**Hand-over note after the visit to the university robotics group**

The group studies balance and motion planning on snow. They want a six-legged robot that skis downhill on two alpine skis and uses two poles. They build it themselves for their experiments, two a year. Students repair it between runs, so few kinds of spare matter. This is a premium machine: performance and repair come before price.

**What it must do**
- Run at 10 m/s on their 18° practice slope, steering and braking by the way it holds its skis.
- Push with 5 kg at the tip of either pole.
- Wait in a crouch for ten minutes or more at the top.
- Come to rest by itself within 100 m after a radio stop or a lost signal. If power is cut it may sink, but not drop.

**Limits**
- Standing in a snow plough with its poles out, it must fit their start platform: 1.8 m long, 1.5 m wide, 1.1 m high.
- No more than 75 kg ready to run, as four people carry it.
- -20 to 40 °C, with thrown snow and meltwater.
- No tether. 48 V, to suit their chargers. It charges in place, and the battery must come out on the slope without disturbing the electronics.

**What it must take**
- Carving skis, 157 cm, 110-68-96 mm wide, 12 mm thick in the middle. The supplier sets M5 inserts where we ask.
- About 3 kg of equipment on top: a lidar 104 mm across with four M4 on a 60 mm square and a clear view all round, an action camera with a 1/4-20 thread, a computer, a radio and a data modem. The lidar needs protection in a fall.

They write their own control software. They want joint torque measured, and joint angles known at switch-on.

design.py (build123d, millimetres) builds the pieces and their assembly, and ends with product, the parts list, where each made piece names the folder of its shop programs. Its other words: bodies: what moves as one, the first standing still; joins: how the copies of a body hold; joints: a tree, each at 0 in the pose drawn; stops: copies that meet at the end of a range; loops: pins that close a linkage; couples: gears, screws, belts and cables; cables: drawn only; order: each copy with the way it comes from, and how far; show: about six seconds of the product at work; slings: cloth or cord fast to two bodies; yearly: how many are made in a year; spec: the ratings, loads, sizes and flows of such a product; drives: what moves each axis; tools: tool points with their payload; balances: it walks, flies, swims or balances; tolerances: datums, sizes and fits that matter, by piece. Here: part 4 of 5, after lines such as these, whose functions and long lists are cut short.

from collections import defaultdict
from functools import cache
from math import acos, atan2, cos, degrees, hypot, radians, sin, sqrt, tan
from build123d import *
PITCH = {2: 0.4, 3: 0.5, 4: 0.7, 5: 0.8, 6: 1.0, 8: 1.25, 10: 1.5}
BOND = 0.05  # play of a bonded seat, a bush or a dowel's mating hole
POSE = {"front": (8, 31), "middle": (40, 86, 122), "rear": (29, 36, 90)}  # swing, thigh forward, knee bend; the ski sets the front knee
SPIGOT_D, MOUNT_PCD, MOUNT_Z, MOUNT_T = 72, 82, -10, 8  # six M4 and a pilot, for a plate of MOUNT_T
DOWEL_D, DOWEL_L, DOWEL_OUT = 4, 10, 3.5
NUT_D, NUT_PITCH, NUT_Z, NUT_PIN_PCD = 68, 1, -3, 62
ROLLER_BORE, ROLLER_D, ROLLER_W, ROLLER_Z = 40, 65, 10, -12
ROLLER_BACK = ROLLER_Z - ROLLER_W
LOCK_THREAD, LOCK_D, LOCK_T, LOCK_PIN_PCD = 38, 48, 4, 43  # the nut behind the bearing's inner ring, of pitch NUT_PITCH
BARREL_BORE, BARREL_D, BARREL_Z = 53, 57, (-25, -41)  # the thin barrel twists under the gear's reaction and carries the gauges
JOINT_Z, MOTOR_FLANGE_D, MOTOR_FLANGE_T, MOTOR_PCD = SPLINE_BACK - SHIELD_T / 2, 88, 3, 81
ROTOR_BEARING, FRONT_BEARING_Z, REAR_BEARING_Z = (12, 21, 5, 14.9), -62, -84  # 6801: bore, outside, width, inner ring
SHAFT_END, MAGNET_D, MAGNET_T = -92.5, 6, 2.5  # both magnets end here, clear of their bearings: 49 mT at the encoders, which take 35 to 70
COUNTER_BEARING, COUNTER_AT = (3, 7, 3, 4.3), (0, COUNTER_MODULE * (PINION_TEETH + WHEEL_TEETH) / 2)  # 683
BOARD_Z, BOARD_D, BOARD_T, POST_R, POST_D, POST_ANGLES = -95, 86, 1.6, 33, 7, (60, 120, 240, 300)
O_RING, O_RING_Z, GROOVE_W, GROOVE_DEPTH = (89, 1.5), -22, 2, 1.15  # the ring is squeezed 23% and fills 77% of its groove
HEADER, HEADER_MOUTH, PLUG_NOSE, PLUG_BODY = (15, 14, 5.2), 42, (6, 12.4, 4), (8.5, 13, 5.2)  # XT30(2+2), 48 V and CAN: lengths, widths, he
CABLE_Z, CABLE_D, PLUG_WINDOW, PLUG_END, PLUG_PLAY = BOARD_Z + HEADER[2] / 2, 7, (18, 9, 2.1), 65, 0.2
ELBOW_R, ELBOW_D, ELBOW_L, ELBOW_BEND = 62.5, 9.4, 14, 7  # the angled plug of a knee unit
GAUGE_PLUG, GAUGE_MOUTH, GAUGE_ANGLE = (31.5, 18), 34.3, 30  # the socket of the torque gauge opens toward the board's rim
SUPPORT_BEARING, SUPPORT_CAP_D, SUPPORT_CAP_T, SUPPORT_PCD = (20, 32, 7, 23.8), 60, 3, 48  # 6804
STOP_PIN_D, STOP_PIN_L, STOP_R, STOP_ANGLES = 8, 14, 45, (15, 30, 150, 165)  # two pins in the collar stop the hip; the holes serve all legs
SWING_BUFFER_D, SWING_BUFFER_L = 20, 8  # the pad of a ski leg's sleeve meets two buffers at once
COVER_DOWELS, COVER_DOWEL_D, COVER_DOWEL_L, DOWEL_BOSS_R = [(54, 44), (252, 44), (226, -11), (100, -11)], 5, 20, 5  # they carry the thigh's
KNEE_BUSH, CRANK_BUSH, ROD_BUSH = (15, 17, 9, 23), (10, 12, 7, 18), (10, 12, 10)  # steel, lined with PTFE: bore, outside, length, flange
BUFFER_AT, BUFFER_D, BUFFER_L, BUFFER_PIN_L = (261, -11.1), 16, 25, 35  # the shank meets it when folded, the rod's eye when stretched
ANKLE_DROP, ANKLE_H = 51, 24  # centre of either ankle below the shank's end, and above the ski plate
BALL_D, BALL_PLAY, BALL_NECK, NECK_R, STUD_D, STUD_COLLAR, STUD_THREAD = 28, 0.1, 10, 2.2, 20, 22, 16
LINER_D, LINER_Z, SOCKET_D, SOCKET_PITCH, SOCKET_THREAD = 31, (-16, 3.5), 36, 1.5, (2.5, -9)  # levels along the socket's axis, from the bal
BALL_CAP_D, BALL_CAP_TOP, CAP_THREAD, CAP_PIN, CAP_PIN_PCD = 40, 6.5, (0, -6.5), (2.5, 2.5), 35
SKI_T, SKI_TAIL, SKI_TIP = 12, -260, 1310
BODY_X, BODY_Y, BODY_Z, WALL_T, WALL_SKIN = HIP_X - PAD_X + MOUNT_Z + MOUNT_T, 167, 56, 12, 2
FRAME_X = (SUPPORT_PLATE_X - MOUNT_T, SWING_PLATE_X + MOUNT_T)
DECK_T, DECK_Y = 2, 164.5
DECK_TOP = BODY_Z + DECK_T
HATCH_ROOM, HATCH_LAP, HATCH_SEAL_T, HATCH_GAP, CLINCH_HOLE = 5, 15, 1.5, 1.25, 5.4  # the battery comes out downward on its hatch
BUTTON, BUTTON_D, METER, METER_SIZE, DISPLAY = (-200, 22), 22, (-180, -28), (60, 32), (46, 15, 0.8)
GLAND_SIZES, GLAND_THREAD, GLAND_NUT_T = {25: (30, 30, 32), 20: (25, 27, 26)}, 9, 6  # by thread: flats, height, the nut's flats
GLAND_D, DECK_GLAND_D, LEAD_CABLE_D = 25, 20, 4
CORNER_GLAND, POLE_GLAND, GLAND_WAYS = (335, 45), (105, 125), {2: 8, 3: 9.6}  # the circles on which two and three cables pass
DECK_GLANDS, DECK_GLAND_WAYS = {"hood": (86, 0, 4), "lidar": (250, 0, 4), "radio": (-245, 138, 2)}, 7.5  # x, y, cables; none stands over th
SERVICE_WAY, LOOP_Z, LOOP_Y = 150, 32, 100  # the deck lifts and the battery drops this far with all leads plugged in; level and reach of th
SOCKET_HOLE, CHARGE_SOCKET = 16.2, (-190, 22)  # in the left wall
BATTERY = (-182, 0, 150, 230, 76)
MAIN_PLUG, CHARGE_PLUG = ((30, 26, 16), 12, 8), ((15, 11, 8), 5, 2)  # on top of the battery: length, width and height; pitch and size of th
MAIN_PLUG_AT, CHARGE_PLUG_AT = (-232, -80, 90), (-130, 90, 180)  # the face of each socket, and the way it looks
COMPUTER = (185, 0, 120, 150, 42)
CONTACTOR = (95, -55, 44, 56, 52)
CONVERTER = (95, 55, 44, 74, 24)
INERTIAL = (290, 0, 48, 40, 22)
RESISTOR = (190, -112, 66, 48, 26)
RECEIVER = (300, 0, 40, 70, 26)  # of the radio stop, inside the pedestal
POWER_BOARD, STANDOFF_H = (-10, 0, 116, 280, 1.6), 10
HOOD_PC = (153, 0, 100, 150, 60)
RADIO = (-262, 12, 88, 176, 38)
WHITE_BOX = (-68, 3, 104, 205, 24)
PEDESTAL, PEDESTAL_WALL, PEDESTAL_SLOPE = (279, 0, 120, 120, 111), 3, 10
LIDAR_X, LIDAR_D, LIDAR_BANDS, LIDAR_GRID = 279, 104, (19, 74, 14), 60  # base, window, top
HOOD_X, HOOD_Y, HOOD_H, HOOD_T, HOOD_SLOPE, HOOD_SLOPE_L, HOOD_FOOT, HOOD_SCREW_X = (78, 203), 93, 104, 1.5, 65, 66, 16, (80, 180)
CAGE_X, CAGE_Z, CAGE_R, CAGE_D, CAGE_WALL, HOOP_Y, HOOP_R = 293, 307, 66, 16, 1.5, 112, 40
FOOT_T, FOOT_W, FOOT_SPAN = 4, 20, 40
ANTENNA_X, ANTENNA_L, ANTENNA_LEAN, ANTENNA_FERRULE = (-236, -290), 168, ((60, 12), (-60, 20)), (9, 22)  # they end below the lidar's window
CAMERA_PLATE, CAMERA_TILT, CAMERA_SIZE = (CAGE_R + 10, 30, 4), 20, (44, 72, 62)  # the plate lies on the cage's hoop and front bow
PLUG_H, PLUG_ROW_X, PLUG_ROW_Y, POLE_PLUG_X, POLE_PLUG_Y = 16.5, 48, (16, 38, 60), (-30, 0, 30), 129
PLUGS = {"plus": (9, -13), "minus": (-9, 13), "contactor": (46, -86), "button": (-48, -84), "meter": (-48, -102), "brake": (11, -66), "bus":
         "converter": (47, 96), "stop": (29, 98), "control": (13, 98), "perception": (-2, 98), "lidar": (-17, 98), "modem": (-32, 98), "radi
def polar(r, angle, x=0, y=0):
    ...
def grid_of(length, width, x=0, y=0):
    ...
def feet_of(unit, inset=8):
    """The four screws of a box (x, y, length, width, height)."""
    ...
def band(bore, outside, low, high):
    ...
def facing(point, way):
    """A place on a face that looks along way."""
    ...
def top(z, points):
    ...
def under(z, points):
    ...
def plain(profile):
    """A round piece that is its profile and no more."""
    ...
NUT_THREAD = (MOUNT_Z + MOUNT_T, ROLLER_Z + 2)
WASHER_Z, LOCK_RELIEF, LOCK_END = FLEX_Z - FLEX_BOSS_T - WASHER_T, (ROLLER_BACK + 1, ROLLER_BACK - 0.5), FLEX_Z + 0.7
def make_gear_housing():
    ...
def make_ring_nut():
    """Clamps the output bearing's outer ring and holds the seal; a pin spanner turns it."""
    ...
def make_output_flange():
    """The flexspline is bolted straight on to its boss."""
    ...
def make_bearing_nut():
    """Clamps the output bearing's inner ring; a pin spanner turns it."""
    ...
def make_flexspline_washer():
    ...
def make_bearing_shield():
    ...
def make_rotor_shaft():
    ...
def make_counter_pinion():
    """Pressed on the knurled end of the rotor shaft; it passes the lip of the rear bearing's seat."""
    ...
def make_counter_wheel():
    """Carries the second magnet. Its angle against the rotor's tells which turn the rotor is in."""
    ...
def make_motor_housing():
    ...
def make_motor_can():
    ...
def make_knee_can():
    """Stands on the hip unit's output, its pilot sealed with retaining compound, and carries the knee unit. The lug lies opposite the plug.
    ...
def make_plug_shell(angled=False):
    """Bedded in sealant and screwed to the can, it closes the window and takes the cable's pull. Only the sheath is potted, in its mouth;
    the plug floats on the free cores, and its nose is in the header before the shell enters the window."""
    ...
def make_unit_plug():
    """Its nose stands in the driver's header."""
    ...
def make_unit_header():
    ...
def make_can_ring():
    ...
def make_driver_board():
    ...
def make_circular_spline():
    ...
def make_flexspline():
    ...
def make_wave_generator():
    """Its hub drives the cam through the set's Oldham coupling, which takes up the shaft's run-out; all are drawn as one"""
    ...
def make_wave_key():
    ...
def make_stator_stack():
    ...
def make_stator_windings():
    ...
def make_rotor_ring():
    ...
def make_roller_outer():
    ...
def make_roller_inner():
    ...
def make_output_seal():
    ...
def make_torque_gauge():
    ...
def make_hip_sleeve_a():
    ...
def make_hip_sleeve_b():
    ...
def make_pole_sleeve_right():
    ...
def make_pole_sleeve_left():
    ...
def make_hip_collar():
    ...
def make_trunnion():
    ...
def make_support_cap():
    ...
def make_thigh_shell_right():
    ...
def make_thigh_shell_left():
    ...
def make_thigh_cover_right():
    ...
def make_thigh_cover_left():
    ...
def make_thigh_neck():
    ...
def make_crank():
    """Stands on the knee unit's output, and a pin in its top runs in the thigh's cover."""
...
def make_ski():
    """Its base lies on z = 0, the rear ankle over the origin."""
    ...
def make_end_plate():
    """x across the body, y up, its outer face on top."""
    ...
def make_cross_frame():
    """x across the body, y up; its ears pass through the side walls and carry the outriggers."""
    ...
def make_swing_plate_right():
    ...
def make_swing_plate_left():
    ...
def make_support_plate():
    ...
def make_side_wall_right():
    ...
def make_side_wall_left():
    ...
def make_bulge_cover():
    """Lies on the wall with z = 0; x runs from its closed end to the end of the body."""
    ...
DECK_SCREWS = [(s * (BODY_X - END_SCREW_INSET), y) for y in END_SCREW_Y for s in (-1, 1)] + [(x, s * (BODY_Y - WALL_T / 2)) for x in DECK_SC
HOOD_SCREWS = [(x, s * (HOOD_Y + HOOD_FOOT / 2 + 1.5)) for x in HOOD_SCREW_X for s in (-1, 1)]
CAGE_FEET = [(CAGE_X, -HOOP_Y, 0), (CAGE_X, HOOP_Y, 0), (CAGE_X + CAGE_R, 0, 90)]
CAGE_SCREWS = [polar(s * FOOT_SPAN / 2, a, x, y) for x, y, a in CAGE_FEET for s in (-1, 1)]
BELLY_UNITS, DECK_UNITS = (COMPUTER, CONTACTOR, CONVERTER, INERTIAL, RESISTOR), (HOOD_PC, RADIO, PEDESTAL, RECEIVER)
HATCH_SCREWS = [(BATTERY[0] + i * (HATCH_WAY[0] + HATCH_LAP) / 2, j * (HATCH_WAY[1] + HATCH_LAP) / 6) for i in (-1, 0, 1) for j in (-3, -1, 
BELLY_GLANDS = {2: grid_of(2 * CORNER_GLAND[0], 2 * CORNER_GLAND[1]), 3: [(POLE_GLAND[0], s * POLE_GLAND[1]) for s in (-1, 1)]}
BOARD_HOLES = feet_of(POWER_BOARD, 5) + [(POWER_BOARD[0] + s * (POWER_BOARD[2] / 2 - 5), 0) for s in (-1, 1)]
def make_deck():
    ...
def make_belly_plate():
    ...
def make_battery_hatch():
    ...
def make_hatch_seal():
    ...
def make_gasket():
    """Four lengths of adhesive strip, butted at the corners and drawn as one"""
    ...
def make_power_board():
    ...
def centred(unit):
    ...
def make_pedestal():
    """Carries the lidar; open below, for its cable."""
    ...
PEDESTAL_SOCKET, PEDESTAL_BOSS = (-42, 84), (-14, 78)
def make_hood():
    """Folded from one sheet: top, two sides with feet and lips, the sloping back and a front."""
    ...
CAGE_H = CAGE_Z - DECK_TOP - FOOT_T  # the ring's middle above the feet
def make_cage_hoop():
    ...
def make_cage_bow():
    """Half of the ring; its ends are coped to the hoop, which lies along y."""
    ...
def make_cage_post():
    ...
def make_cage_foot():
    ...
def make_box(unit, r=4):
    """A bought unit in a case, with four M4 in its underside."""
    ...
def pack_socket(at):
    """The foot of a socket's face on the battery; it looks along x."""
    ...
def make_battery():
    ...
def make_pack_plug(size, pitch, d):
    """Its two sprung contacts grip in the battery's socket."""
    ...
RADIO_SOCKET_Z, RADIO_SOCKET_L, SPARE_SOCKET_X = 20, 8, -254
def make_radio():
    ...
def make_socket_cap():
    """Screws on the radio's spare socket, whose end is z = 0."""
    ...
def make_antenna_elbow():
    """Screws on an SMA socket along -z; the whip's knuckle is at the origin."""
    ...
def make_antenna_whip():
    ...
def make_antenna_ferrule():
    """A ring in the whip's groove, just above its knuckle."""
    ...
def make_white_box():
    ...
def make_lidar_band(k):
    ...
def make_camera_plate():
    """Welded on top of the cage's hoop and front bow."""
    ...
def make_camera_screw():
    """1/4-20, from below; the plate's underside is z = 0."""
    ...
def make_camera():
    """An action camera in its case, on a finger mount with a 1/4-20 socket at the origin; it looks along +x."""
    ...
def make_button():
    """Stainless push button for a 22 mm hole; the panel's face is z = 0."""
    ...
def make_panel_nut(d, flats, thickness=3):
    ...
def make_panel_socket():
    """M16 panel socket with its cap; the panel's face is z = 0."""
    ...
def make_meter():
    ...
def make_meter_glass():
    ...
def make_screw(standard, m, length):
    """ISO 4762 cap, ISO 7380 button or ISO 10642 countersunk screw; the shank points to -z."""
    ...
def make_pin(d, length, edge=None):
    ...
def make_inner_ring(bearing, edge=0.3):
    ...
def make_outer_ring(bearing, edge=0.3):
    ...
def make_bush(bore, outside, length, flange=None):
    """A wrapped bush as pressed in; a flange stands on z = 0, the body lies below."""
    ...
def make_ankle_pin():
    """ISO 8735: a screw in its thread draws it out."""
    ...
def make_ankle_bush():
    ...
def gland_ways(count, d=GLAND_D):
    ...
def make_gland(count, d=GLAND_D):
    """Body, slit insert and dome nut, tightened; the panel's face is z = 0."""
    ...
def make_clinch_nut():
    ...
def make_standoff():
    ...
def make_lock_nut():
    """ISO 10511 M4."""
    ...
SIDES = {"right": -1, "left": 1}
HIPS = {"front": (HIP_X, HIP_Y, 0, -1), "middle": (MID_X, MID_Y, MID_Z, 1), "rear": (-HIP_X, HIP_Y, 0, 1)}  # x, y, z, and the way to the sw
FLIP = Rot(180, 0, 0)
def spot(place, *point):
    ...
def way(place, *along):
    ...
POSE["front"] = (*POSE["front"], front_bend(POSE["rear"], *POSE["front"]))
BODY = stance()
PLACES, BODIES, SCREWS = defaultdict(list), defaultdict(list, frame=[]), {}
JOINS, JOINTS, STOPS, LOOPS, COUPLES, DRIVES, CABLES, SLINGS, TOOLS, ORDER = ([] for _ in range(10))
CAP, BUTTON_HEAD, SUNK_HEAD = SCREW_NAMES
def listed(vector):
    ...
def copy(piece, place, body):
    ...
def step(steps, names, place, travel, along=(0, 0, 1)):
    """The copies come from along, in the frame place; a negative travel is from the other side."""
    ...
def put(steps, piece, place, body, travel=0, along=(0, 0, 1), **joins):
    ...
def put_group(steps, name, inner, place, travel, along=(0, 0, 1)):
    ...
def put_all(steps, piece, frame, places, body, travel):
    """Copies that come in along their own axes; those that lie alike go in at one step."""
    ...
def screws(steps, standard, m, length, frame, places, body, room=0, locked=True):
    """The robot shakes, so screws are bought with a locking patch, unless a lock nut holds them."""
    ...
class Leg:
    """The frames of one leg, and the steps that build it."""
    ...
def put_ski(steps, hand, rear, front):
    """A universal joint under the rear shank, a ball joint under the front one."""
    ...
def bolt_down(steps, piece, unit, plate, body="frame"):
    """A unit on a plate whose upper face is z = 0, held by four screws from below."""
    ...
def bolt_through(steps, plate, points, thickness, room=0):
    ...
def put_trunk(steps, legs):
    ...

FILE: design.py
def put_belly(steps):
    floor, inner, pack = BODY * Pos(0, 0, -BODY_Z), [], []
    plate = put(inner, "Belly plate", floor * Pos(0, 0, -DECK_T), "frame")
    JOINS.extend([name, plate, "press"] for name in put_all(inner, "Clinch nut", floor, top(0, HATCH_SCREWS), "frame", 5))
    for count, points in BELLY_GLANDS.items():
        put_all(inner, f"Gland for {count} cables", floor, [Pos(x, y) * Rot(0, 0, 180 * (y > 0)) for x, y in points], "frame", 15)
        put_all(inner, "Gland nut", floor, under(-DECK_T, points), "frame", 15)
    for piece, unit in zip(("Control computer", "Contactor", "Converter", "Inertial unit", "Brake resistor"), BELLY_UNITS):
        bolt_down(inner, piece, unit, floor)
    put(inner, "Standoff", floor * Pos(*BOARD_HOLES[0]), "frame", 10)
    put_all(inner, "Standoff", floor, top(0, BOARD_HOLES[1:]), "frame", 10)
    screws(inner, BUTTON_HEAD, 3, 6, floor, under(-DECK_T, BOARD_HOLES), "frame")
    put(inner, "Power board", floor * Pos(*POWER_BOARD[:2], STANDOFF_H), "frame", 10)
    screws(inner, CAP, 3, 6, floor, top(STANDOFF_H + POWER_BOARD[4], BOARD_HOLES), "frame")
    put_group(steps, "belly", inner, floor, -100)
    screws(steps, BUTTON_HEAD, 3, 8, floor, under(-DECK_T, DECK_SCREWS), "frame")

    tray = floor * Pos(0, 0, -DECK_T - HATCH_GAP)
    hatch = put(pack, "Battery hatch", tray * Pos(0, 0, -DECK_T), "frame")
    put(pack, "Hatch seal", tray, "frame", 5, glue=hatch)
    battery = bolt_down(pack, "Battery", BATTERY, tray)
    for piece, at in (("Battery plug", MAIN_PLUG_AT), ("Charge plug", CHARGE_PLUG_AT)):  # their leads reach down through the hatchway
        put(pack, piece, tray * Pos(*BATTERY[:2]) * pack_socket(at), "frame", 20, (1, 0, 0), press=battery)
    put_group(steps, "battery", pack, tray, -SERVICE_WAY)
    screws(steps, BUTTON_HEAD, 4, 8, tray, under(-DECK_T, HATCH_SCREWS), "frame")


def put_lidar(steps, deck):
    foot, inner, cage = deck * Pos(*PEDESTAL[:2]), [], []
    pedestal = put(inner, "Lidar pedestal", foot, "frame")
    JOINS.extend([name, pedestal, "press"] for name in put_all(inner, "Pedestal insert", foot, under(0, centred(PEDESTAL)), "frame", 12))
    socket = foot * facing((PEDESTAL_SOCKET[0], -PEDESTAL[3] / 2, PEDESTAL_SOCKET[1]), (0, -1, 0))
    put(inner, "Service socket", socket, "frame", 20)
    inner.append({"put": [copy("Socket nut", socket * Pos(0, 0, -PEDESTAL_WALL) * FLIP, "frame")], "path": [listed(way(socket, 0, 0, -1) * 20), listed(way(foot, 0, 0, -1) * PEDESTAL[4])]})
    lidar = deck * Pos(LIDAR_X, 0, PEDESTAL[4])
    step(inner, [copy(piece, lidar, "frame") for piece in ("Lidar base", "Lidar window", "Lidar top")], lidar, 20)
    screws(inner, CAP, 4, 16, lidar, under(-PEDESTAL_SLOPE, grid_of(LIDAR_GRID, LIDAR_GRID)), "frame", PEDESTAL[4])
    put_group(steps, "lidar", inner, deck, 40)
    screws(steps, BUTTON_HEAD, 4, 10, deck, under(-DECK_T, feet_of(PEDESTAL)), "frame")

    base = deck * Pos(CAGE_X, 0, FOOT_T)
    hoop = put(cage, "Cage hoop", base, "frame")
    bows = [put(cage, "Cage bow", base * Pos(0, 0, CAGE_H) * Rot(0, 0, turn), "frame", 20, (1, 0, 0), weld=hoop) for turn in (0, 180)]
    post = put(cage, "Cage post", base * Pos(CAGE_R, 0), "frame", -20, weld=bows[0])
    for (x, y, turn), tube in zip(CAGE_FEET, (hoop, hoop, post)):
        put(cage, "Cage foot", deck * Pos(x, y) * Rot(0, 0, turn), "frame", -10, weld=tube)
    seat = base * Pos(CAGE_R / 2, 0, CAGE_H + CAGE_D / 2)
    plate = put(cage, "Camera plate", seat, "frame", 10, weld=hoop)
    JOINS.append([plate, bows[0], "weld"])
    put(cage, "Camera", seat * Pos(0, 0, CAMERA_PLATE[2]), "frame", 10)
    put(cage, "Camera screw", seat, "frame", -15)
    put_group(steps, "cage", cage, deck, CAGE_H)
    bolt_through(steps, deck, CAGE_SCREWS[:4], FOOT_T, CAGE_H)
    bolt_through(steps, deck, CAGE_SCREWS[4:], FOOT_T)


def put_deck(steps):
    deck, inner = BODY * Pos(0, 0, DECK_TOP), []
    plate = put(inner, "Deck", deck * Pos(0, 0, -DECK_T), "frame")
    for x, y, count in DECK_GLANDS.values():
        put(inner, f"Deck gland for {count} cables", deck * Pos(x, y), "frame", 15)
        put(inner, "Deck gland nut", deck * Pos(x, y, -DECK_T) * FLIP, "frame", 15)
    bolt_down(inner, "Stop receiver", RECEIVER, deck)
    put_lidar(inner, deck)
    bolt_down(inner, "Perception computer", HOOD_PC, deck)
    put(inner, "Hood", deck, "frame", HOOD_H)
    bolt_through(inner, deck, HOOD_SCREWS, HOOD_T)
    put(inner, "Modem", deck * Pos(*WHITE_BOX[:2]), "frame", 20, glue=plate)  # by its adhesive pad
    bolt_down(inner, "Radio", RADIO, deck)
    put_group(steps, "deck", inner, deck, SERVICE_WAY)  # its leads are plugged in before it is lowered
    screws(steps, BUTTON_HEAD, 3, 8, deck, top(0, DECK_SCREWS), "frame")
    for x, (forward, outward) in zip(ANTENNA_X, ANTENNA_LEAN):
        knuckle = deck * Pos(x, RADIO[1] - RADIO[3] / 2 - 24, RADIO_SOCKET_Z)
        elbow = knuckle * Rot(90, 0, 0)
        whip = [copy(piece, knuckle * Rot(outward, forward, 0), "frame") for piece in ("Antenna whip", "Antenna ferrule")]
        step(steps, [copy("Antenna elbow", elbow, "frame"), *whip], elbow, 15)
    put(steps, "Socket cap", deck * facing((SPARE_SOCKET_X, RADIO[1] - RADIO[3] / 2 - RADIO_SOCKET_L, RADIO_SOCKET_Z), (0, -1, 0)), "frame", 10)


LEGS = {(hand, station): Leg(hand, station) for hand in SIDES for station in HIPS}
put_trunk(ORDER, LEGS)
for leg in LEGS.values():
    if not leg.pole:
        leg.put_sleeve(ORDER)
    leg.put_drums(ORDER)
    leg.put_limb(ORDER)
put_belly(ORDER)
put_deck(ORDER)
BALL_LEAN = max(put_ski(ORDER, hand, LEGS[hand, "rear"], LEGS[hand, "front"]) for hand in SIDES)

# ================================================================ cables
UP, DOWN, FORE, AFT, STARBOARD = (0, 0, 1), (0, 0, -1), (1, 0, 0), (-1, 0, 0), (0, -1, 0)
PLUG_Z = STANDOFF_H + POWER_BOARD[4] + PLUG_H - BODY_Z
# The free loops from the belly's glands to the units, as points and headings with y outward: long enough for each joint's range, and bent to a radius of 25 at least
CABLE_LOOPS = {("front", "hip"): (((391, 21, -165), (1, 0.3, -0.1)), ((418, 38, -146), (0.2, 0.5, 1))),
               ("front", "knee"): (((374, 34, -159), (1, -0.1, -0.5)), ((434, 34, -164), (1, 0.1, 0.3))),
               ("rear", "hip"): (((-377, 23, -161), (-0.6, 1, -1)), ((-398, 70, -160), (-0.3, 0.7, 1))),
               ("rear", "knee"): (((-359, 74, -141), (-0.9, 0.5, -1)), ((-437, 78, -133), (-0.7, -0.2, 1))),
               ("middle", "knee"): (((68, 165, -167), (-0.3, 1, -0.4)), ((65, 244, -144), (0.2, 0.9, 1))),
               ("middle", "hip"): (((63, 172, -181), (-0.3, 1, -0.2)), ((63, 268, -143), (-1, 0.5, 0.8))),
               ("middle", "swing"): (((112, 165, -108), (0.1, 1, 0)), ((140, 245, -104), (0.2, 1, 0.2)))}


def via(body, frame, *points):
    return [[body, listed(spot(frame, *at)), listed(way(frame, *along))] for at, along in points]


def inside(*points):
    return via("frame", BODY, *points)


def cable(d, *stretches, finish="black rubber"):
    CABLES.append({"d": d, "finish": finish, "through": [point for stretch in stretches for point in stretch]})


def laid(d, *corners):
    """Points and headings of a cable that runs straight from corner to corner, and round each at four diameters."""
    corners = [Vector(corner) for corner in corners]
    headings = [(b - a).normalized() for a, b in zip(corners, corners[1:])]
    points = [(corners[0], headings[0])]
    for corner, before, after in zip(corners[1:], headings, headings[1:]):
        half = radians(before.get_angle(after)) / 2
        reach, sag = 4 * d * tan(half), 4 * d * (1 / cos(half) - 1)
        points += [(corner - before * reach, before), (corner + (after - before).normalized() * sag, before + after), (corner + after * reach, after)]
    return points + [(corners[-1], headings[-1])]


def plug(x, y):
    return (POWER_BOARD[0] + x, POWER_BOARD[1] + y, PLUG_Z), UP


def into_unit(body, case, angled=False):
    """Through the shell, to the plug's solder cups. The sheath ends in the shell's mouth, and only its cores take the tight bend of an angled one."""
    elbow = [*(((ELBOW_R, 0, CABLE_Z - z), UP) for z in (ELBOW_L + 6, ELBOW_BEND)), ((ELBOW_R - ELBOW_BEND, 0, CABLE_Z), AFT)]
    tail = elbow if angled else [((PLUG_END, 0, CABLE_Z), AFT)]
    return via(body, case, *tail, ((HEADER_MOUTH + PLUG_BODY[0], 0, CABLE_Z), AFT))


def loop_to(leg, unit):
    """From under the belly to a unit of a leg; the knee's cable runs along the sleeve to its angled plug."""
    loop = inside(*[((x, leg.side * y, z), (u, leg.side * v, w)) for (x, y, z), (u, v, w) in CABLE_LOOPS[leg.station, unit]])
    body, case = {"swing": ("frame", leg.swing_case), "hip": (leg.body("hip"), leg.hip_case), "knee": (leg.body("thigh"), leg.knee_case)}[unit]
    return loop + into_unit(body, case, angled=unit == "knee")


def through_belly(x, y):
    return inside(((x, y, GLAND_SIZES[GLAND_D][1] + 2 - BODY_Z), DOWN), ((x, y, -GLAND_THREAD - 1 - BODY_Z), DOWN))

def wire_corner_leg(leg):
    """The front cables run under the loops of the deck's leads, the rear ones over those of the battery's."""
    s, e = leg.side, -leg.pad
    along, (hole_x, hole_y), (sill, level, crest) = (e, 0, 0), CORNER_GLAND, (22, 20, 36) if e > 0 else (33, 44, 44)

    def lane(y, end):
        return inside(plug(e * PLUG_ROW_X, y), ((e * 98, y, sill), along), ((e * 140, y, level), along), ((e * 234, end, level), along))

    cable(CABLE_D, lane(s * PLUG_ROW_Y[0], s * PLUG_ROW_Y[0]), into_unit("frame", leg.swing_case))
    for y, half, unit in zip(PLUG_ROW_Y[1:], (-1, 1), ("hip", "knee")):
        x, end = e * hole_x, s * (hole_y + half * GLAND_WAYS[2] / 2)
        cable(CABLE_D, lane(s * y, end), inside(((x - e * crest, end, crest), along), ((x, end, 0), DOWN)), through_belly(x, end), loop_to(leg, unit))


def wire_pole_leg(leg):
    s = leg.side
    for k, (x, (u, v), unit) in enumerate(zip(POLE_PLUG_X[::-1], sorted(gland_ways(3)), ("knee", "hip", "swing"))):
        start = inside(plug(x, s * POLE_PLUG_Y), ((FRAME_X[1], s * (POLE_PLUG_Y + 4), 8 + 10 * k), FORE))
        cable(CABLE_D, start, through_belly(POLE_GLAND[0] + u, s * (POLE_GLAND[1] - v)), loop_to(leg, unit))


def wire_gauge(body, case):
    """From the barrel, between two ears of the motor's flange, to the socket at the board's rim."""
    foil, (x, y), socket = Vector(*polar(1, GAUGE_ANGLE)), GAUGE_PLUG, BOARD_Z + 1.5
    cable(1.5, via(body, case, (foil * (BARREL_D / 2 + 0.8) + (0, 0, -31), foil), ((37.5, y, -40), DOWN), ((39, y - 3, JOINT_Z), DOWN), ((39.5, y, socket + 6), DOWN),
                   ((GAUGE_MOUTH, y, socket), AFT)), finish="white plastic")


def wire_trunk():
    def top_of(unit, x=0, y=0, way=DOWN):
        return (unit[0] + x, unit[1] + y, unit[4] - BODY_Z), way

    def gland_way(name, k):
        x, y, count = DECK_GLANDS[name]
        u, v = gland_ways(count, DECK_GLAND_D)[k]
        return x + u, y + v

    def looped(name, k, *corners):
        """A service loop by these corners, which then comes square to a gland of the deck, and goes up through it."""
        x, y = gland_way(name, k)
        square = [(x, corners[-1][1], LOOP_Z)] * (abs(corners[-1][1] - y) > 1)
        rise = [(x, y, LOOP_Z), (x, y, DECK_TOP + GLAND_SIZES[DECK_GLAND_D][1] + 1)]
        return laid(LEAD_CABLE_D, *corners, *square, *rise)

    def lead(*points, finish="black rubber"):
        cable(LEAD_CABLE_D, inside(*points), finish=finish)

    (front, back), flank = (FRAME_X[1] + MOUNT_T / 2, FRAME_X[0] + MOUNT_T / 2), CONTACTOR[1] + CONTACTOR[3] / 2
    pack_top = BATTERY[4] - BODY_Z - DECK_T - HATCH_GAP

    def main_loop(side):
        """One of the battery's two leads, in a wide bow on its top."""
        (length, _, height), pitch, d = MAIN_PLUG
        (x, y, _), off, z = MAIN_PLUG_AT, side * pitch / 2, pack_top + height / 2
        return laid(d, (back, off, z), (off / 2 - 125, off, z), (off / 2 - 165, 58 + off, z), (x - off, 58 + off, z), (x - off, y + length, z))

    cable(8, inside(*laid(8, (CONTACTOR[0] + 10, flank, -16), (CONTACTOR[0] + 10, 6, -16), (front, 6, -16)), ((0, -4, 0), (-1, 0, 0.4)), *main_loop(-1)), finish="red rubber")
    cable(8, inside(plug(*PLUGS["plus"]), ((8, -16, -6), (1, -0.35, 1)), ((34, -24, 3), (1, -0.2, 0)), ((CONTACTOR[0] - CONTACTOR[2] / 2, flank - 6, -10), (1, -0.3, -0.6))), finish="red rubber")
    cable(8, inside(plug(*PLUGS["minus"]), *main_loop(1)))
    (x, y, _), (length, _, height) = CHARGE_PLUG_AT, CHARGE_PLUG[0]
    z = pack_top + height / 2
    lead(*laid(LEAD_CABLE_D, (CHARGE_SOCKET[0], BODY_Y - 14, CHARGE_SOCKET[1]), (CHARGE_SOCKET[0], 126, z), (-252, 126, z), (-252, y, z), (x - length, y, z)))
    lead(plug(*PLUGS["contactor"]), ((front, -90, 12), FORE), ((86, -84, 14), FORE), top_of(CONTACTOR, 12, -22))
    cable(5, inside(plug(*PLUGS["brake"]), ((30, -100, 4), (1, -0.3, 0)), ((front, -103, 4), FORE), ((140, -103, 4), FORE), top_of(RESISTOR, -15, 9)))
    cable(5, inside(plug(*PLUGS["converter"]), ((front, 86, 0), (1, -0.3, 0)), top_of(CONVERTER, 0, 24)))
    cable(6, inside(plug(*PLUGS["bus"]), ((20, 72, 8), FORE), ((front, 72, 10), FORE), ((125, 50, 12), (1, -0.4, 0)), top_of(COMPUTER, -30, 40)))
    lead(plug(*PLUGS["control"]), ((32, 92, 8), FORE), ((front, 92, 12), FORE), ((125, 72, 12), (1, -0.4, 0)), top_of(COMPUTER, -30, 62))
    cable(3, inside(top_of(COMPUTER, 45, way=UP), ((260, 0, 6), FORE), top_of(INERTIAL)))
    lead(plug(*PLUGS["button"]), ((back, -104, 22), (-1, -0.4, 0.2)), ((BUTTON[0] + 18, -120, BUTTON[1] + 2), AFT), ((BUTTON[0], 30 - BODY_Y, BUTTON[1]), STARBOARD))
    cable(3, inside(plug(*PLUGS["meter"]), ((back, -124, -6), (-1, -0.4, 0)), ((METER[0] + 20, -133, METER[1]), AFT), ((METER[0], 14 - BODY_Y, METER[1]), STARBOARD)))

    pc, modem, lidar = HOOD_PC[0] - HOOD_PC[2] / 2, (WHITE_BOX[0] + WHITE_BOX[2] / 2, DECK_TOP + 12), DECK_TOP + PEDESTAL[4]
    low = LOOP_Z - 5  # leads that pass under a loop

    def from_computer(x):
        start, _ = top_of(COMPUTER, x, -27)
        return start, (*start[:2], LOOP_Z), (start[0], -LOOP_Y, LOOP_Z)

    lead(plug(*PLUGS["perception"]), ((25, 110, 20), (1, 0.1, 0.5)), *looped("hood", 0, (front, 110, LOOP_Z), (141, 110, LOOP_Z), (141, 56, LOOP_Z)), ((pc, 3, DECK_TOP + 46), (1, 0, 0.3)))
    lead(*looped("hood", 2, *from_computer(-45)), ((pc, -3, DECK_TOP + 53), (1, 0, 0.3)))
    lead(plug(*PLUGS["modem"]), ((5, 104, LOOP_Z), FORE), *looped("hood", 1, (front, 104, LOOP_Z), (135, 104, LOOP_Z), (135, 62, LOOP_Z)), ((79, 5, DECK_TOP + 40), (-1, 0.6, 1.2)),
         ((64, 14, DECK_TOP + 45), (-1, 0.6, -0.3)), ((22, 40, DECK_TOP + 20), (-1, 0.6, -0.2)), ((modem[0], 56, modem[1]), AFT), finish="white rubber")
    cable(3.5, inside(((pc, -50, DECK_TOP + 16), AFT), ((26, -72, DECK_TOP + 20), (-1, -0.2, 0)), ((modem[0], -64, modem[1]), AFT)), finish="white rubber")
    lead(plug(*PLUGS["lidar"]), ((10, 116, 22), (1, 0.1, 0.3)), *looped("lidar", 0, (front, 116, low), (170, 116, low)), ((LIDAR_X, 3, lidar - 14), UP), ((LIDAR_X, 3, lidar), UP))
    x, y = gland_way("lidar", 2)
    lead(((LIDAR_X - 6, y, lidar), DOWN), ((LIDAR_X - 6, y, lidar - 14), DOWN), *looped("hood", 3, (x, y, DECK_TOP + 45), (x, y, LOOP_Z)), ((pc, -3, DECK_TOP + 46), (1, 0, 0.3)))
    lead(*looped("lidar", 3, *from_computer(30)), ((PEDESTAL[0] + PEDESTAL_SOCKET[0], 14 - PEDESTAL[3] / 2, DECK_TOP + PEDESTAL_SOCKET[1]), STARBOARD))
    lead(plug(*PLUGS["stop"]), *looped("lidar", 1, (front, 98, low), (170, 98, low)), ((268, 20, DECK_TOP + 50), (1, 0.4, 0)), ((RECEIVER[0] - 8, 24, DECK_TOP + RECEIVER[4]), DOWN))
    radio = RADIO[1] + RADIO[3] / 2

    def to_radio(k):
        """Its loop hangs between the battery and the wall."""
        _, y = gland_way("radio", k)
        return looped("radio", k, (back, y - 14, LOOP_Z), (-120, y, LOOP_Z), (-120, y, -20), (-160, y, -20), (-160, y, LOOP_Z))

    lead(plug(*PLUGS["radio"]), *to_radio(1), ((-259, 118, DECK_TOP + 48), (-0.9, -1, 0)), ((-278, radio, DECK_TOP + 26), (-0.7, -0.8, -1.6)))
    lead(top_of(COMPUTER, 0, 68, UP), ((172, 104, 16), (-0.6, 1, 0.2)), ((front + 40, 123, 36), AFT), ((back + 40, 123, 36), AFT), *to_radio(0),
         ((-242, 121, DECK_TOP + 47), (0.2, -1, 0)), ((-236, radio, DECK_TOP + 26), (0.2, -0.4, -1)))


for leg in LEGS.values():
    (wire_pole_leg if leg.pole else wire_corner_leg)(leg)
    for body, case in (("frame", leg.swing_case), (leg.body("hip"), leg.hip_case), (leg.body("thigh"), leg.knee_case)):
        wire_gauge(body, case)
wire_trunk()

GLIDE, CROUCH = {"rear": (9, 45, 113), "front": (7, 34)}, {"rear": (11, 50, 122), "front": (8, 38)}
OUTER, INNER = {"rear": (28, 39, 98), "front": (23, 27)}, {"rear": (-8, 51, 126), "front": (-6, 39)}
REACH, PLANT, PUSH, RELEASE, TUCK = ({"middle": angles} for angles in ((26, 96, 99), (22, 76, 90), (22, 54, 99), (24, 26, 88), (44, 80, 120)))


def moment(seconds, right, left=None):
    move = {f"{hand} {station} {joint}": round(angle - now, 1) for hand, pose in zip(SIDES, (right, left or right)) for station, angles in pose.items()
            for joint, angle, now in zip(("swing", "hip", "knee crank"), angles, POSE[station])}
    return {"move": move, "seconds": seconds}


SHOW = [moment(1.1, GLIDE | REACH), moment(0.4, GLIDE | PLANT), moment(0.4, GLIDE | PUSH), moment(0.4, GLIDE | RELEASE), moment(0.8, CROUCH | TUCK),
        moment(1, OUTER | TUCK, INNER | TUCK), moment(1.4, INNER | TUCK, OUTER | TUCK), moment(1.1, {**POSE, "front": POSE["front"][:2]})]

# ================================================================ pieces
RED, BLACK, GREY, SILVER, PAINTED = "#a3182e anodised", "#17171a anodised", "#3b3d42 anodised", "aluminium", "#17171a paint"
ALLOY, STRONG, SHEET, TUBE, STAINLESS = "aluminium 6061-T6", "aluminium 7075-T6", "aluminium 5052-H32", "aluminium 6061-T4", "stainless steel 304"
REDUCER = "strain wave gear set, high-torque cup type, size 20, ratio 100, with Oldham coupling, keyed bore 9, 52 N m, 107 at peak"
MOTOR = "frameless torque motor 70 x 10, bore 40, 48 V, 3500 rpm, 0.75 N m at 7.2 A, 2.3 at peak"
ROLLER_BEARING = "crossed roller ring RB 4010, 40 x 65 x 10, 10.6 kN"
LIDAR, METER_UNIT = "spinning lidar, 32 lines, 12 V 12 W", "panel battery meter 8 to 80 V with display"
ANTENNA = "swivel whip antenna 2.4 GHz, SMA"


def made(piece, material, finish, folder=None, **more):
    return {piece: {"folder": folder or piece.lower().replace(" ", "_"), "material": material, "finish": finish, **more}}


def bought(piece, name, material=None, finish=None, grams=None, **more):
    return {piece: {key: value for key, value in {"bought": name, "material": material, "finish": finish, "grams": grams, **more}.items() if value}}


def thread(male, d, start, end, pitch=None):
    return {"male": male, "d": d, "pitch": pitch or PITCH[d], "from": list(start), "to": list(end)}


def tapped_holes(points, m, face, floor):
    return [thread(False, m, (x, y, face), (x, y, floor)) for x, y in points]


def cased(piece, name, unit, grams, finish=PAINTED, threads=()):
    return bought(piece, name, "aluminium", finish, grams, threads=[*tapped_holes(centred(unit), 4, 0, 9.5), *threads])


def rings(kind, name, *grams):
    return {k: v for ring, mass in zip(("inner", "outer"), grams or (0, 0)) for k, v in bought(f"{kind} {ring} ring", name, *(("steel", "steel", mass) if mass else ())).items()}


if __name__ == "__main__":
    def copies(piece, shape):
        return [place * shape for place in PLACES[piece]]

    assembly = Compound(children=[
        *copies("Side wall right", make_side_wall_right()),  # Side wall right
        *copies("Power button", make_button()),  # Power button
        *copies("Button nut", make_panel_nut(BUTTON_D, 25)),  # Button nut
        *copies("Battery meter", make_meter()),  # Battery meter
        *copies("Meter display", make_meter_glass()),  # Meter display
        *copies("Cross frame", make_cross_frame()),  # Cross frame
        *copies("Side wall left", make_side_wall_left()),  # Side wall left
        *copies("End plate", make_end_plate()),  # End plate
        *copies("Swing buffer pin", make_pin(STOP_PIN_D, MOUNT_T + SWING_BUFFER_L)),  # Swing buffer pin
        *copies("Swing buffer", plain(band(STOP_PIN_D + BOND, SWING_BUFFER_D, 0, SWING_BUFFER_L))),  # Swing buffer
        *copies("Gear housing", make_gear_housing()),  # Gear housing
        *copies("Can ring", make_can_ring()),  # Can ring
        *copies("Torque gauge", make_torque_gauge()),  # Torque gauge
        *copies("Output bearing inner ring", make_roller_inner()),  # Output bearing inner ring
        *copies("Output bearing outer ring", make_roller_outer()),  # Output bearing outer ring
        *copies("Ring nut", make_ring_nut()),  # Ring nut
        *copies("Output flange", make_output_flange()),  # Output flange
        *copies("Output seal", make_output_seal()),  # Output seal
        *copies("Output dowel", make_pin(DOWEL_D, DOWEL_L)),  # Output dowel
        *copies("Bearing nut", make_bearing_nut()),  # Bearing nut
        *copies("Flexspline", make_flexspline()),  # Flexspline
        *copies("Flexspline washer", make_flexspline_washer()),  # Flexspline washer
        *copies("Circular spline", make_circular_spline()),  # Circular spline
        *copies("Rotor shaft", make_rotor_shaft()),  # Rotor shaft
        *copies("Motor rotor", make_rotor_ring()),  # Motor rotor
        *copies("Encoder magnet", make_pin(MAGNET_D, MAGNET_T, 0.2)),  # Encoder magnet
        *copies("Rotor bearing inner ring", make_inner_ring(ROTOR_BEARING)),  # Rotor bearing inner ring
        *copies("Rotor bearing outer ring", make_outer_ring(ROTOR_BEARING)),  # Rotor bearing outer ring
        *copies("Bearing shield", make_bearing_shield()),  # Bearing shield
        *copies("Wave key", make_wave_key()),  # Wave key
        *copies("Wave generator", make_wave_generator()),  # Wave generator
        *copies("End washer", plain(band(3.2, 12, 0, 1))),  # End washer
        *copies("Motor housing", make_motor_housing()),  # Motor housing
        *copies("Motor stator", make_stator_stack()),  # Motor stator
        *copies("Motor windings", make_stator_windings()),  # Motor windings
        *copies("Counter pinion", make_counter_pinion()),  # Counter pinion
        *copies("Counter wheel", make_counter_wheel()),  # Counter wheel
        *copies("Counter bearing inner ring", make_inner_ring(COUNTER_BEARING, 0.1)),  # Counter bearing inner ring
        *copies("Counter bearing outer ring", make_outer_ring(COUNTER_BEARING, 0.1)),  # Counter bearing outer ring
        *copies("Driver board", make_driver_board()),  # Driver board
        *copies("Unit header", make_unit_header()),  # Unit header
        *copies("Motor can", make_motor_can()),  # Motor can
        *copies("Plug shell", make_plug_shell()),  # Plug shell
        *copies("Unit plug", make_unit_plug()),  # Unit plug
        *copies("Swing plate right", make_swing_plate_right()),  # Swing plate right
        *copies("Swing plate left", make_swing_plate_left()),  # Swing plate left
        *copies("Black motor can", make_motor_can()),  # Black motor can
        *copies("Pole sleeve right", make_pole_sleeve_right()),  # Pole sleeve right
        *copies("Trunnion", make_trunnion()),  # Trunnion
        *copies("Support plate", make_support_plate()),  # Support plate
        *copies("Support bearing inner ring", make_inner_ring(SUPPORT_BEARING)),  # Support bearing inner ring
        *copies("Support bearing outer ring", make_outer_ring(SUPPORT_BEARING)),  # Support bearing outer ring
        *copies("Support cap", make_support_cap()),  # Support cap
        *copies("Pole sleeve left", make_pole_sleeve_left()),  # Pole sleeve left
        *copies("Bulge cover", make_bulge_cover()),  # Bulge cover
        *copies("Gasket", make_gasket()),  # Gasket
        *copies("Hip sleeve B", make_hip_sleeve_b()),  # Hip sleeve B
        *copies("Hip collar", make_hip_collar()),  # Hip collar
        *copies("Stop pin", make_pin(STOP_PIN_D, STOP_PIN_L)),  # Stop pin
        *copies("Knee can", make_knee_can()),  # Knee can
        *copies("Angled plug shell", make_plug_shell(angled=True)),  # Angled plug shell
        *copies("Thigh neck", make_thigh_neck()),  # Thigh neck
        *copies("Thigh shell right", make_thigh_shell_right()),  # Thigh shell right
        *copies("Crank", make_crank()),  # Crank
        *copies("Knee rod", make_rod()),  # Knee rod
        *copies("Rod bush", make_bush(*ROD_BUSH)),  # Rod bush
        *copies("Rod pin", make_rod_pin()),  # Rod pin
        *copies("Shank", make_shank()),  # Shank
        *copies("Cover dowel", make_pin(COVER_DOWEL_D, COVER_DOWEL_L)),  # Cover dowel
        *copies("Thigh cover right", make_thigh_cover_right()),  # Thigh cover right
        *copies("Knee pin", make_knee_pin()),  # Knee pin
        *copies("Knee journal", make_knee_journal()),  # Knee journal
        *copies("Knee bush", make_bush(*KNEE_BUSH)),  # Knee bush
        *copies("Crank bush", make_bush(*CRANK_BUSH)),  # Crank bush
        *copies("Buffer pin", make_pin(STOP_PIN_D, BUFFER_PIN_L)),  # Buffer pin
        *copies("Knee buffer", plain(band(STOP_PIN_D, BUFFER_D, 0, BUFFER_L))),  # Knee buffer
        *copies("Knee cap", make_knee_cap()),  # Knee cap
        *copies("Knee washer", make_knee_washer()),  # Knee washer
        *copies("Pole holder", make_pole_holder()),  # Pole holder
        *copies("Pole tube", make_pole_tube()),  # Pole tube
        *copies("Pole basket", make_pole_basket()),  # Pole basket
        *copies("Pole ferrule", make_pole_ferrule()),  # Pole ferrule
        *copies("Pole spike", make_pole_spike()),  # Pole spike
        *copies("Thigh post", make_thigh_post()),  # Thigh post
        *copies("Hip sleeve A", make_hip_sleeve_a()),  # Hip sleeve A
        *copies("Thigh shell left", make_thigh_shell_left()),  # Thigh shell left
        *copies("Thigh cover left", make_thigh_cover_left()),  # Thigh cover left
        *copies("Belly plate", make_belly_plate()),  # Belly plate
        *copies("Clinch nut", make_clinch_nut()),  # Clinch nut
        *copies("Battery hatch", make_battery_hatch()),  # Battery hatch
        *copies("Hatch seal", make_hatch_seal()),  # Hatch seal
        *copies("Gland for 2 cables", make_gland(2)),  # Gland for 2 cables
        *copies("Gland nut", make_panel_nut(GLAND_D, GLAND_SIZES[GLAND_D][2], GLAND_NUT_T)),  # Gland nut
        *copies("Gland for 3 cables", make_gland(3)),  # Gland for 3 cables
        *copies("Charge socket", make_panel_socket()),  # Charge socket
        *copies("Socket nut", make_panel_nut(16, 19)),  # Socket nut
        *copies("Battery", make_battery()),  # Battery
        *copies("Battery plug", make_pack_plug(*MAIN_PLUG)),  # Battery plug
        *copies("Charge plug", make_pack_plug(*CHARGE_PLUG)),  # Charge plug
        *copies("Control computer", make_box(COMPUTER)),  # Control computer
        *copies("Contactor", make_box(CONTACTOR)),  # Contactor
        *copies("Converter", make_box(CONVERTER)),  # Converter
        *copies("Inertial unit", make_box(INERTIAL)),  # Inertial unit
        *copies("Brake resistor", make_box(RESISTOR)),  # Brake resistor
        *copies("Standoff", make_standoff()),  # Standoff
        *copies("Power board", make_power_board()),  # Power board
        *copies("Deck", make_deck()),  # Deck
        *copies("Deck gland for 4 cables", make_gland(4, DECK_GLAND_D)),  # Deck gland for 4 cables
        *copies("Deck gland for 2 cables", make_gland(2, DECK_GLAND_D)),  # Deck gland for 2 cables
        *copies("Deck gland nut", make_panel_nut(DECK_GLAND_D, GLAND_SIZES[DECK_GLAND_D][2], GLAND_NUT_T)),  # Deck gland nut
        *copies("Stop receiver", make_box(RECEIVER)),  # Stop receiver
        *copies("Lidar pedestal", make_pedestal()),  # Lidar pedestal
        *copies("Pedestal insert", plain(band(4, 5, -8, 0))),  # Pedestal insert
        *copies("Service socket", make_panel_socket()),  # Service socket
        *copies("Lidar base", make_lidar_band(0)),  # Lidar base
        *copies("Lidar window", make_lidar_band(1)),  # Lidar window
        *copies("Lidar top", make_lidar_band(2)),  # Lidar top
        *copies("Cage hoop", make_cage_hoop()),  # Cage hoop
        *copies("Cage bow", make_cage_bow()),  # Cage bow
        *copies("Cage post", make_cage_post()),  # Cage post
        *copies("Cage foot", make_cage_foot()),  # Cage foot
        *copies("Lock nut", make_lock_nut()),  # Lock nut
        *copies("Perception computer", make_box(HOOD_PC)),  # Perception computer
        *copies("Hood", make_hood()),  # Hood
        *copies("Modem", make_white_box()),  # Modem
        *copies("Radio", make_radio()),  # Radio
        *copies("Camera plate", make_camera_plate()),  # Camera plate
        *copies("Camera screw", make_camera_screw()),  # Camera screw
        *copies("Camera", make_camera()),  # Camera
        *copies("Antenna elbow", make_antenna_elbow()),  # Antenna elbow
        *copies("Antenna whip", make_antenna_whip()),  # Antenna whip
        *copies("Antenna ferrule", make_antenna_ferrule()),  # Antenna ferrule
        *copies("Socket cap", make_socket_cap()),  # Socket cap
        *copies("Ankle fork", make_ankle_fork()),  # Ankle fork
        *copies("Ball stud", make_ball_stud()),  # Ball stud
        *copies("Ball cap", make_ball_cap()),  # Ball cap
        *copies("Ball ring", make_ball_ring()),  # Ball ring
        *copies("Ski", make_ski()),  # Ski
        *copies("Ski plate", make_ski_plate()),  # Ski plate
        *copies("Ball housing", make_ball_housing()),  # Ball housing
        *copies("Ball seat", make_ball_seat()),  # Ball seat
        *copies("Ankle post", make_ankle_post()),  # Ankle post
        *copies("Ankle drum", make_ankle_drum()),  # Ankle drum
        *copies("Ankle spacer", make_ankle_spacer()),  # Ankle spacer
        *copies("Ankle washer", make_ankle_washer()),  # Ankle washer
        *copies("Ankle bush", make_ankle_bush()),  # Ankle bush
        *copies("Ankle pin", make_ankle_pin()),  # Ankle pin
        *copies("Ball boot", make_ball_boot(BALL_LEAN)),  # Ball boot
        *copies("Boot clip", make_boot_clip()),  # Boot clip
        *copies("Countersunk screw M3x8, thread lock", make_screw(SUNK_HEAD, 3, 8)),  # Countersunk screw M3x8, thread lock
        *copies("Countersunk screw M4x10, thread lock", make_screw(SUNK_HEAD, 4, 10)),  # Countersunk screw M4x10, thread lock
        *copies("Countersunk screw M5x12, thread lock", make_screw(SUNK_HEAD, 5, 12)),  # Countersunk screw M5x12, thread lock
        *copies("Countersunk screw M6x12, thread lock", make_screw(SUNK_HEAD, 6, 12)),  # Countersunk screw M6x12, thread lock
        *copies("Countersunk screw M6x16, thread lock", make_screw(SUNK_HEAD, 6, 16)),  # Countersunk screw M6x16, thread lock
        *copies("Cap screw M2x6, thread lock", make_screw(CAP, 2, 6)),  # Cap screw M2x6, thread lock
        *copies("Cap screw M3x6, thread lock", make_screw(CAP, 3, 6)),  # Cap screw M3x6, thread lock
        *copies("Cap screw M3x8, thread lock", make_screw(CAP, 3, 8)),  # Cap screw M3x8, thread lock
        *copies("Cap screw M3x10, thread lock", make_screw(CAP, 3, 10)),  # Cap screw M3x10, thread lock
        *copies("Cap screw M3x18, thread lock", make_screw(CAP, 3, 18)),  # Cap screw M3x18, thread lock
        *copies("Cap screw M3x20, thread lock", make_screw(CAP, 3, 20)),  # Cap screw M3x20, thread lock
        *copies("Cap screw M3x25, thread lock", make_screw(CAP, 3, 25)),  # Cap screw M3x25, thread lock
        *copies("Cap screw M4x12, thread lock", make_screw(CAP, 4, 12)),  # Cap screw M4x12, thread lock
        *copies("Cap screw M4x16, thread lock", make_screw(CAP, 4, 16)),  # Cap screw M4x16, thread lock
        *copies("Cap screw M4x25, thread lock", make_screw(CAP, 4, 25)),  # Cap screw M4x25, thread lock
        *copies("Cap screw M5x10, thread lock", make_screw(CAP, 5, 10)),  # Cap screw M5x10, thread lock
        *copies("Cap screw M5x12, thread lock", make_screw(CAP, 5, 12)),  # Cap screw M5x12, thread lock
        *copies("Cap screw M5x16, thread lock", make_screw(CAP, 5, 16)),  # Cap screw M5x16, thread lock
        *copies("Cap screw M10x20, thread lock", make_screw(CAP, 10, 20)),  # Cap screw M10x20, thread lock
        *copies("Button screw M3x6, thread lock", make_screw(BUTTON_HEAD, 3, 6)),  # Button screw M3x6, thread lock
        *copies("Button screw M3x8, thread lock", make_screw(BUTTON_HEAD, 3, 8)),  # Button screw M3x8, thread lock
        *copies("Button screw M4x8, thread lock", make_screw(BUTTON_HEAD, 4, 8)),  # Button screw M4x8, thread lock
        *copies("Button screw M4x10, thread lock", make_screw(BUTTON_HEAD, 4, 10)),  # Button screw M4x10, thread lock
        *copies("Button screw M4x12", make_screw(BUTTON_HEAD, 4, 12)),  # Button screw M4x12
    ])

product = {
    "name": "Six-legged skiing robot",
    "yearly": 2,
    "pieces": {
        **made("Side wall right", ALLOY, RED), **made("Side wall left", ALLOY, RED), **made("End plate", STRONG, RED), **made("Cross frame", STRONG, RED),
        **made("Bulge cover", ALLOY, RED), **made("Deck", SHEET, BLACK), **made("Belly plate", SHEET, BLACK),
        **made("Battery hatch", SHEET, BLACK), **made("Hatch seal", "rubber EPDM", "black rubber"),
        **made("Swing plate right", STRONG, GREY), **made("Swing plate left", STRONG, GREY),
        **made("Support plate", STRONG, GREY), **made("Support cap", ALLOY, BLACK), **made("Trunnion", STRONG, SILVER),
        **made("Gear housing", STRONG, SILVER, threads=[thread(False, NUT_D, (0, 0, NUT_THREAD[0]), (0, 0, NUT_THREAD[1]), NUT_PITCH)]),
        **made("Ring nut", STRONG, SILVER, threads=[thread(True, NUT_D, (0, 0, NUT_Z), (0, 0, ROLLER_Z), NUT_PITCH)]),
        **made("Output flange", STRONG, SILVER, threads=[thread(True, LOCK_THREAD, (0, 0, LOCK_RELIEF[1]), (0, 0, LOCK_END), NUT_PITCH)]),
        **made("Bearing nut", STRONG, SILVER, threads=[thread(False, LOCK_THREAD, (0, 0, ROLLER_BACK), (0, 0, ROLLER_BACK - LOCK_T), NUT_PITCH)]),
        **made("Flexspline washer", STAINLESS, "stainless steel"), **made("Plug shell", "PA12", "black plastic"), **made("Angled plug shell", "PA12", "black plastic"),
        **made("Bearing shield", STRONG, SILVER), **made("Rotor shaft", STRONG, SILVER), **made("Motor housing", ALLOY, SILVER),
        **made("Motor can", ALLOY, SILVER), **made("Black motor can", ALLOY, BLACK, "motor_can"), **made("Knee can", STRONG, SILVER),
        **made("Counter pinion", "acetal (POM)", "white plastic"), **made("Counter wheel", "brass C360", "brass"),
        **made("Driver board", "FR4", "green"), **made("Power board", "FR4", "green"),
        **made("Hip sleeve A", STRONG, SILVER), **made("Hip sleeve B", STRONG, SILVER), **made("Pole sleeve right", STRONG, SILVER), **made("Pole sleeve left", STRONG, SILVER),
        **made("Hip collar", STRONG, SILVER), **made("Thigh neck", ALLOY, RED),
        **made("Thigh shell right", STRONG, RED), **made("Thigh shell left", STRONG, RED), **made("Thigh cover right", STRONG, RED), **made("Thigh cover left", STRONG, RED),
        **made("Thigh post", ALLOY, BLACK, threads=[thread(True, 5, (0, 0, -2), (0, 0, -7))]),
        **made("Crank", STRONG, SILVER), **made("Knee rod", STRONG, SILVER), **made("Knee pin", STAINLESS, "stainless steel"),
        **made("Knee journal", "stainless steel 420", "stainless steel"), **made("Rod pin", "stainless steel 420", "stainless steel"),
        **made("Knee cap", ALLOY, BLACK), **made("Knee washer", STAINLESS, "stainless steel"), **made("Shank", STRONG, BLACK),
        **made("Pole holder", STRONG, BLACK), **made("Pole tube", STRONG, BLACK), **made("Pole ferrule", ALLOY, "white paint"), **made("Pole spike", "stainless steel 420", "blackened steel"),
        **made("Ankle fork", STRONG, BLACK), **made("Ankle drum", ALLOY, BLACK), **made("Ankle post", STRONG, BLACK),
        **made("Ankle spacer", STAINLESS, "stainless steel"), **made("Ankle washer", STAINLESS, "stainless steel"),
        **made("Ball stud", "alloy steel 42CrMo4", "nickel", threads=[thread(True, 10, (0, 0, ANKLE_DROP + 3), (0, 0, ANKLE_DROP + STUD_THREAD))]),

        **made("Ball housing", STRONG, BLACK, threads=[thread(False, SOCKET_D, *[listed(spot(SOCKET, 0, 0, z)) for z in SOCKET_THREAD], SOCKET_PITCH)]),
        **made("Ball cap", "alloy steel 42CrMo4", "nickel", threads=[thread(True, SOCKET_D, *[(0, 0, z) for z in CAP_THREAD], SOCKET_PITCH)]),
        **made("Ball seat", "acetal (POM)", "black plastic"), **made("Ball ring", "acetal (POM)", "black plastic"), **made("Ski plate", ALLOY, BLACK),
        **made("Lidar pedestal", "PA12", "black plastic"), **made("Hood", SHEET, PAINTED),
        **made("Cage hoop", TUBE, PAINTED), **made("Cage bow", TUBE, PAINTED), **made("Cage post", TUBE, PAINTED), **made("Cage foot", ALLOY, PAINTED), **made("Camera plate", ALLOY, PAINTED),
        **bought("Circular spline", REDUCER, "steel", "steel", 130), **bought("Flexspline", REDUCER, "steel", "steel", 56), **bought("Wave generator", REDUCER, "steel", "steel", 84),
        **bought("Motor stator", MOTOR, "steel", "steel", 89), **bought("Motor windings", MOTOR, "copper", "copper", 104), **bought("Motor rotor", MOTOR, "steel", "nickel", 72),
        **rings("Output bearing", ROLLER_BEARING, 67, 93), **rings("Rotor bearing", "BEARING 6801"), **rings("Counter bearing", "BEARING 683"),
        **rings("Support bearing", "BEARING 6804"),  # sealed, with grease for -40 C, like all ball bearings here
        **bought("Output seal", "shaft seal G 50 x 58 x 4, low-temperature NBR", "rubber NBR", "black rubber", 5),
        **bought("Torque gauge", "strain gauge full bridge on foil, 350 ohm, for torsion", "plastic", "#c9862b plastic", 1),
        **bought("Encoder magnet", f"MAGNET {MAGNET_D}x{MAGNET_T}"),  # N35H, magnetised across its diameter
        **bought("Can ring", f"ORING {O_RING[0]}x{O_RING[1]}", "rubber NBR"),
        **bought("Wave key", "parallel key DIN 6885 A 3 x 3 x 10", "steel", "steel"), **bought("End washer", "washer 3.2 x 12 x 1", "steel", "zinc steel", 1),
        **bought("Output dowel", f"ISO2338 {DOWEL_D}x{DOWEL_L}"), **bought("Cover dowel", f"ISO2338 {COVER_DOWEL_D}x{COVER_DOWEL_L}"),
        **bought("Ankle pin", "dowel pin 10 m6 x 20 with an M6 drawing thread, stainless, ISO 8735", "stainless steel", "stainless steel", 10),
        **bought("Stop pin", "hardened dowel pin 8 m6 x 14, stainless, ISO 8734", "hardened stainless steel", "stainless steel", 5.4),
        **bought("Buffer pin", "hardened dowel pin 8 m6 x 35, stainless, ISO 8734", "hardened stainless steel", "stainless steel", 13.6),
        **bought("Knee buffer", "polyurethane spring 16 x 8 x 25, 90 Shore A", "TPU", "black rubber", 4.5),
        **bought("Swing buffer pin", "hardened dowel pin 8 m6 x 16, stainless, ISO 8734", "hardened stainless steel", "stainless steel", 6.2),
        **bought("Swing buffer", "polyurethane spring 20 x 8 x 8, 90 Shore A", "TPU", "black rubber", 2.5),
        **bought("Rod bush", "wrapped composite bush 10 x 12 x 10, tinned steel lined with PTFE, 250 MPa static", "steel", "zinc steel", 2.6),
        **bought("Crank bush", "flanged composite bush 10 x 12 x 7, flange 18, tinned steel lined with PTFE, 250 MPa static", "steel", "zinc steel", 2.8),
        **bought("Knee bush", "flanged composite bush 15 x 17 x 9, flange 23, tinned steel lined with PTFE, 250 MPa static", "steel", "zinc steel", 4.8),
        **bought("Ankle bush", "flanged plain bush 10 x 12 x 9, polymer", "plastic", "dark grey plastic", 1),
        **bought("Ball boot", "split ball joint gaiter 54 x 20, with a locking seam", "rubber CR", "black rubber", 8), **bought("Boot clip", "open ear clamp 56 x 4", "stainless steel", "blackened steel", 3, flexible=True),
        **bought("Pole basket", "ski pole basket 52 for a 13 mm ferrule", "TPE", "black plastic", 10),
        **bought("Ski", "carving ski 157 cm, 110-68-96, with M5 binding inserts", "wood and glass laminate", "#f4432a plastic", 1400, threads=tapped_holes(SKI_INSERTS, 5, SKI_T, SKI_T - 9.5)),
        **bought("Unit plug", "cable plug XT30(2+2), 15 A, 30 at peak", "PA6", "black plastic", 1.5),
        **bought("Unit header", "angled board header XT30(2+2), 15 A, 30 at peak", "PA6", "black plastic", 1.5),
        **bought("Gasket", "adhesive sealing strip 2.5 x 2, closed-cell EPDM foam", "foam", "black rubber", 2), **bought("Clinch nut", "CLINCH M4"),
        **{k: v for count in (2, 4) for k, v in bought(f"Deck gland for {count} cables", f"cable gland M20 x 1.5, nylon, with a slit insert for {count} cables of 4 mm", "PA6", "black plastic", 11,
                                                      threads=[thread(True, DECK_GLAND_D, (0, 0, 0), (0, 0, -GLAND_THREAD), 1.5)]).items()},
        **bought("Deck gland nut", "locknut M20 x 1.5, nylon", "PA6", "black plastic", 2, threads=[thread(False, DECK_GLAND_D, (0, 0, 0), (0, 0, GLAND_NUT_T), 1.5)]),
        **{k: v for count in GLAND_WAYS for k, v in bought(f"Gland for {count} cables", f"cable gland M25 x 1.5, nylon, with a slit insert for {count} cables of 7 mm", "PA6", "black plastic", 19,
                                                          threads=[thread(True, GLAND_D, (0, 0, 0), (0, 0, -GLAND_THREAD), 1.5)]).items()},
        **bought("Gland nut", "locknut M25 x 1.5, nylon", "PA6", "black plastic", 3, threads=[thread(False, GLAND_D, (0, 0, 0), (0, 0, GLAND_NUT_T), 1.5)]),
        **bought("Standoff", "brass hexagon spacer M3 x 10, tapped through", "brass", "brass", 2, threads=tapped_holes([(0, 0)], 3, 0, STANDOFF_H)),
        **bought("Lock nut", "ISO10511 M4"), **bought("Pedestal insert", "INSERT M4x8"),
        **cased("Battery", "lithium-ion battery 48 V 12 Ah of high-current cells, 100 A, 135 at peak, with main fuse, sockets, protection board, thermistor and heater", BATTERY, 3000, "#1f3f8f plastic"),
        **bought("Battery plug", "keyed two-pole cable plug with 8 mm contacts, 110 A, 180 at peak", "PA6", "black plastic", 25),
        **bought("Charge plug", "cable plug XT30, 15 A", "PA6", "yellow plastic", 1.5),
        **cased("Control computer", "fanless real-time computer with six CAN ports, a stop input and a watchdog relay, 12 V 25 W", COMPUTER, 550),
        **cased("Contactor", "sealed DC contactor 100 A, coil 48 V with economiser", CONTACTOR, 190),
        **cased("Brake resistor", "wirewound resistor in an aluminium case, 2.2 ohm 100 W", RESISTOR, 115, SILVER),
        **cased("Stop receiver", "radio stop receiver, 12 V 1 W, with a relay that opens when the signal is lost", RECEIVER, 60),
        **cased("Converter", "DC converter 48 V to 12 V, 150 W", CONVERTER, 150, SILVER),
        **cased("Inertial unit", "inertial measurement unit, 12 V 1 W", INERTIAL, 55, "#e07a1f paint"),
        **cased("Perception computer", "fanless embedded computer with GPU, 12 V 30 W", HOOD_PC, 700),
        **cased("Radio", "wireless router 2.4 GHz, 12 V 8 W", RADIO, 420, threads=[
            thread(True, 6.35, (x - RADIO[0], -RADIO[3] / 2, RADIO_SOCKET_Z), (x - RADIO[0], -RADIO[3] / 2 - RADIO_SOCKET_L, RADIO_SOCKET_Z), 0.706) for x in (*ANTENNA_X, SPARE_SOCKET_X)]),
        **bought("Socket cap", "dust cap for an SMA socket", "brass", "brass", 4, threads=[thread(False, 6.35, (0, 0, -6), (0, 0, 0), 0.706)]),
        **bought("Antenna elbow", ANTENNA, "brass", "nickel", 6, threads=[thread(False, 6.35, (0, 0, -24), (0, 0, -16), 0.706)]), **bought("Antenna whip", ANTENNA, "plastic", "black plastic", 14),
        **bought("Antenna ferrule", ANTENNA, "aluminium", SILVER, 2),
        **bought("Modem", "mobile data modem with satellite receiver, 12 V 6 W, with adhesive pad", "plastic", "white plastic", 300),
        **bought("Lidar base", LIDAR, "aluminium", SILVER, 300, threads=tapped_holes(grid_of(LIDAR_GRID, LIDAR_GRID), 4, 0, 9)),
        **bought("Lidar window", LIDAR, "plastic", "#0b0b0e plastic", 500), **bought("Lidar top", LIDAR, "aluminium", "#8e9094 paint", 125),
        **bought("Service socket", "panel socket M16 with cap, Ethernet, 1 A", "plastic", "black plastic", 12, threads=[thread(True, 16, (0, 0, 0), (0, 0, -14), 1)]),
        **bought("Charge socket", "panel socket M16 with cap, 2 poles, 60 V 7 A", "plastic", "black plastic", 12, threads=[thread(True, 16, (0, 0, 0), (0, 0, -14), 1)]),
        **bought("Socket nut", "panel nut M16 x 1", "brass", "nickel", 3, threads=[thread(False, 16, (0, 0, 0), (0, 0, 3), 1)]),
        **bought("Power button", "latching push button 22 mm, stainless, 48 V 5 A", "stainless steel", "stainless steel", 35, threads=[thread(True, BUTTON_D, (0, 0, 0), (0, 0, -18), 1)]),
        **bought("Button nut", "panel nut M22 x 1", "brass", "nickel", 4, threads=[thread(False, BUTTON_D, (0, 0, 0), (0, 0, 3), 1)]),
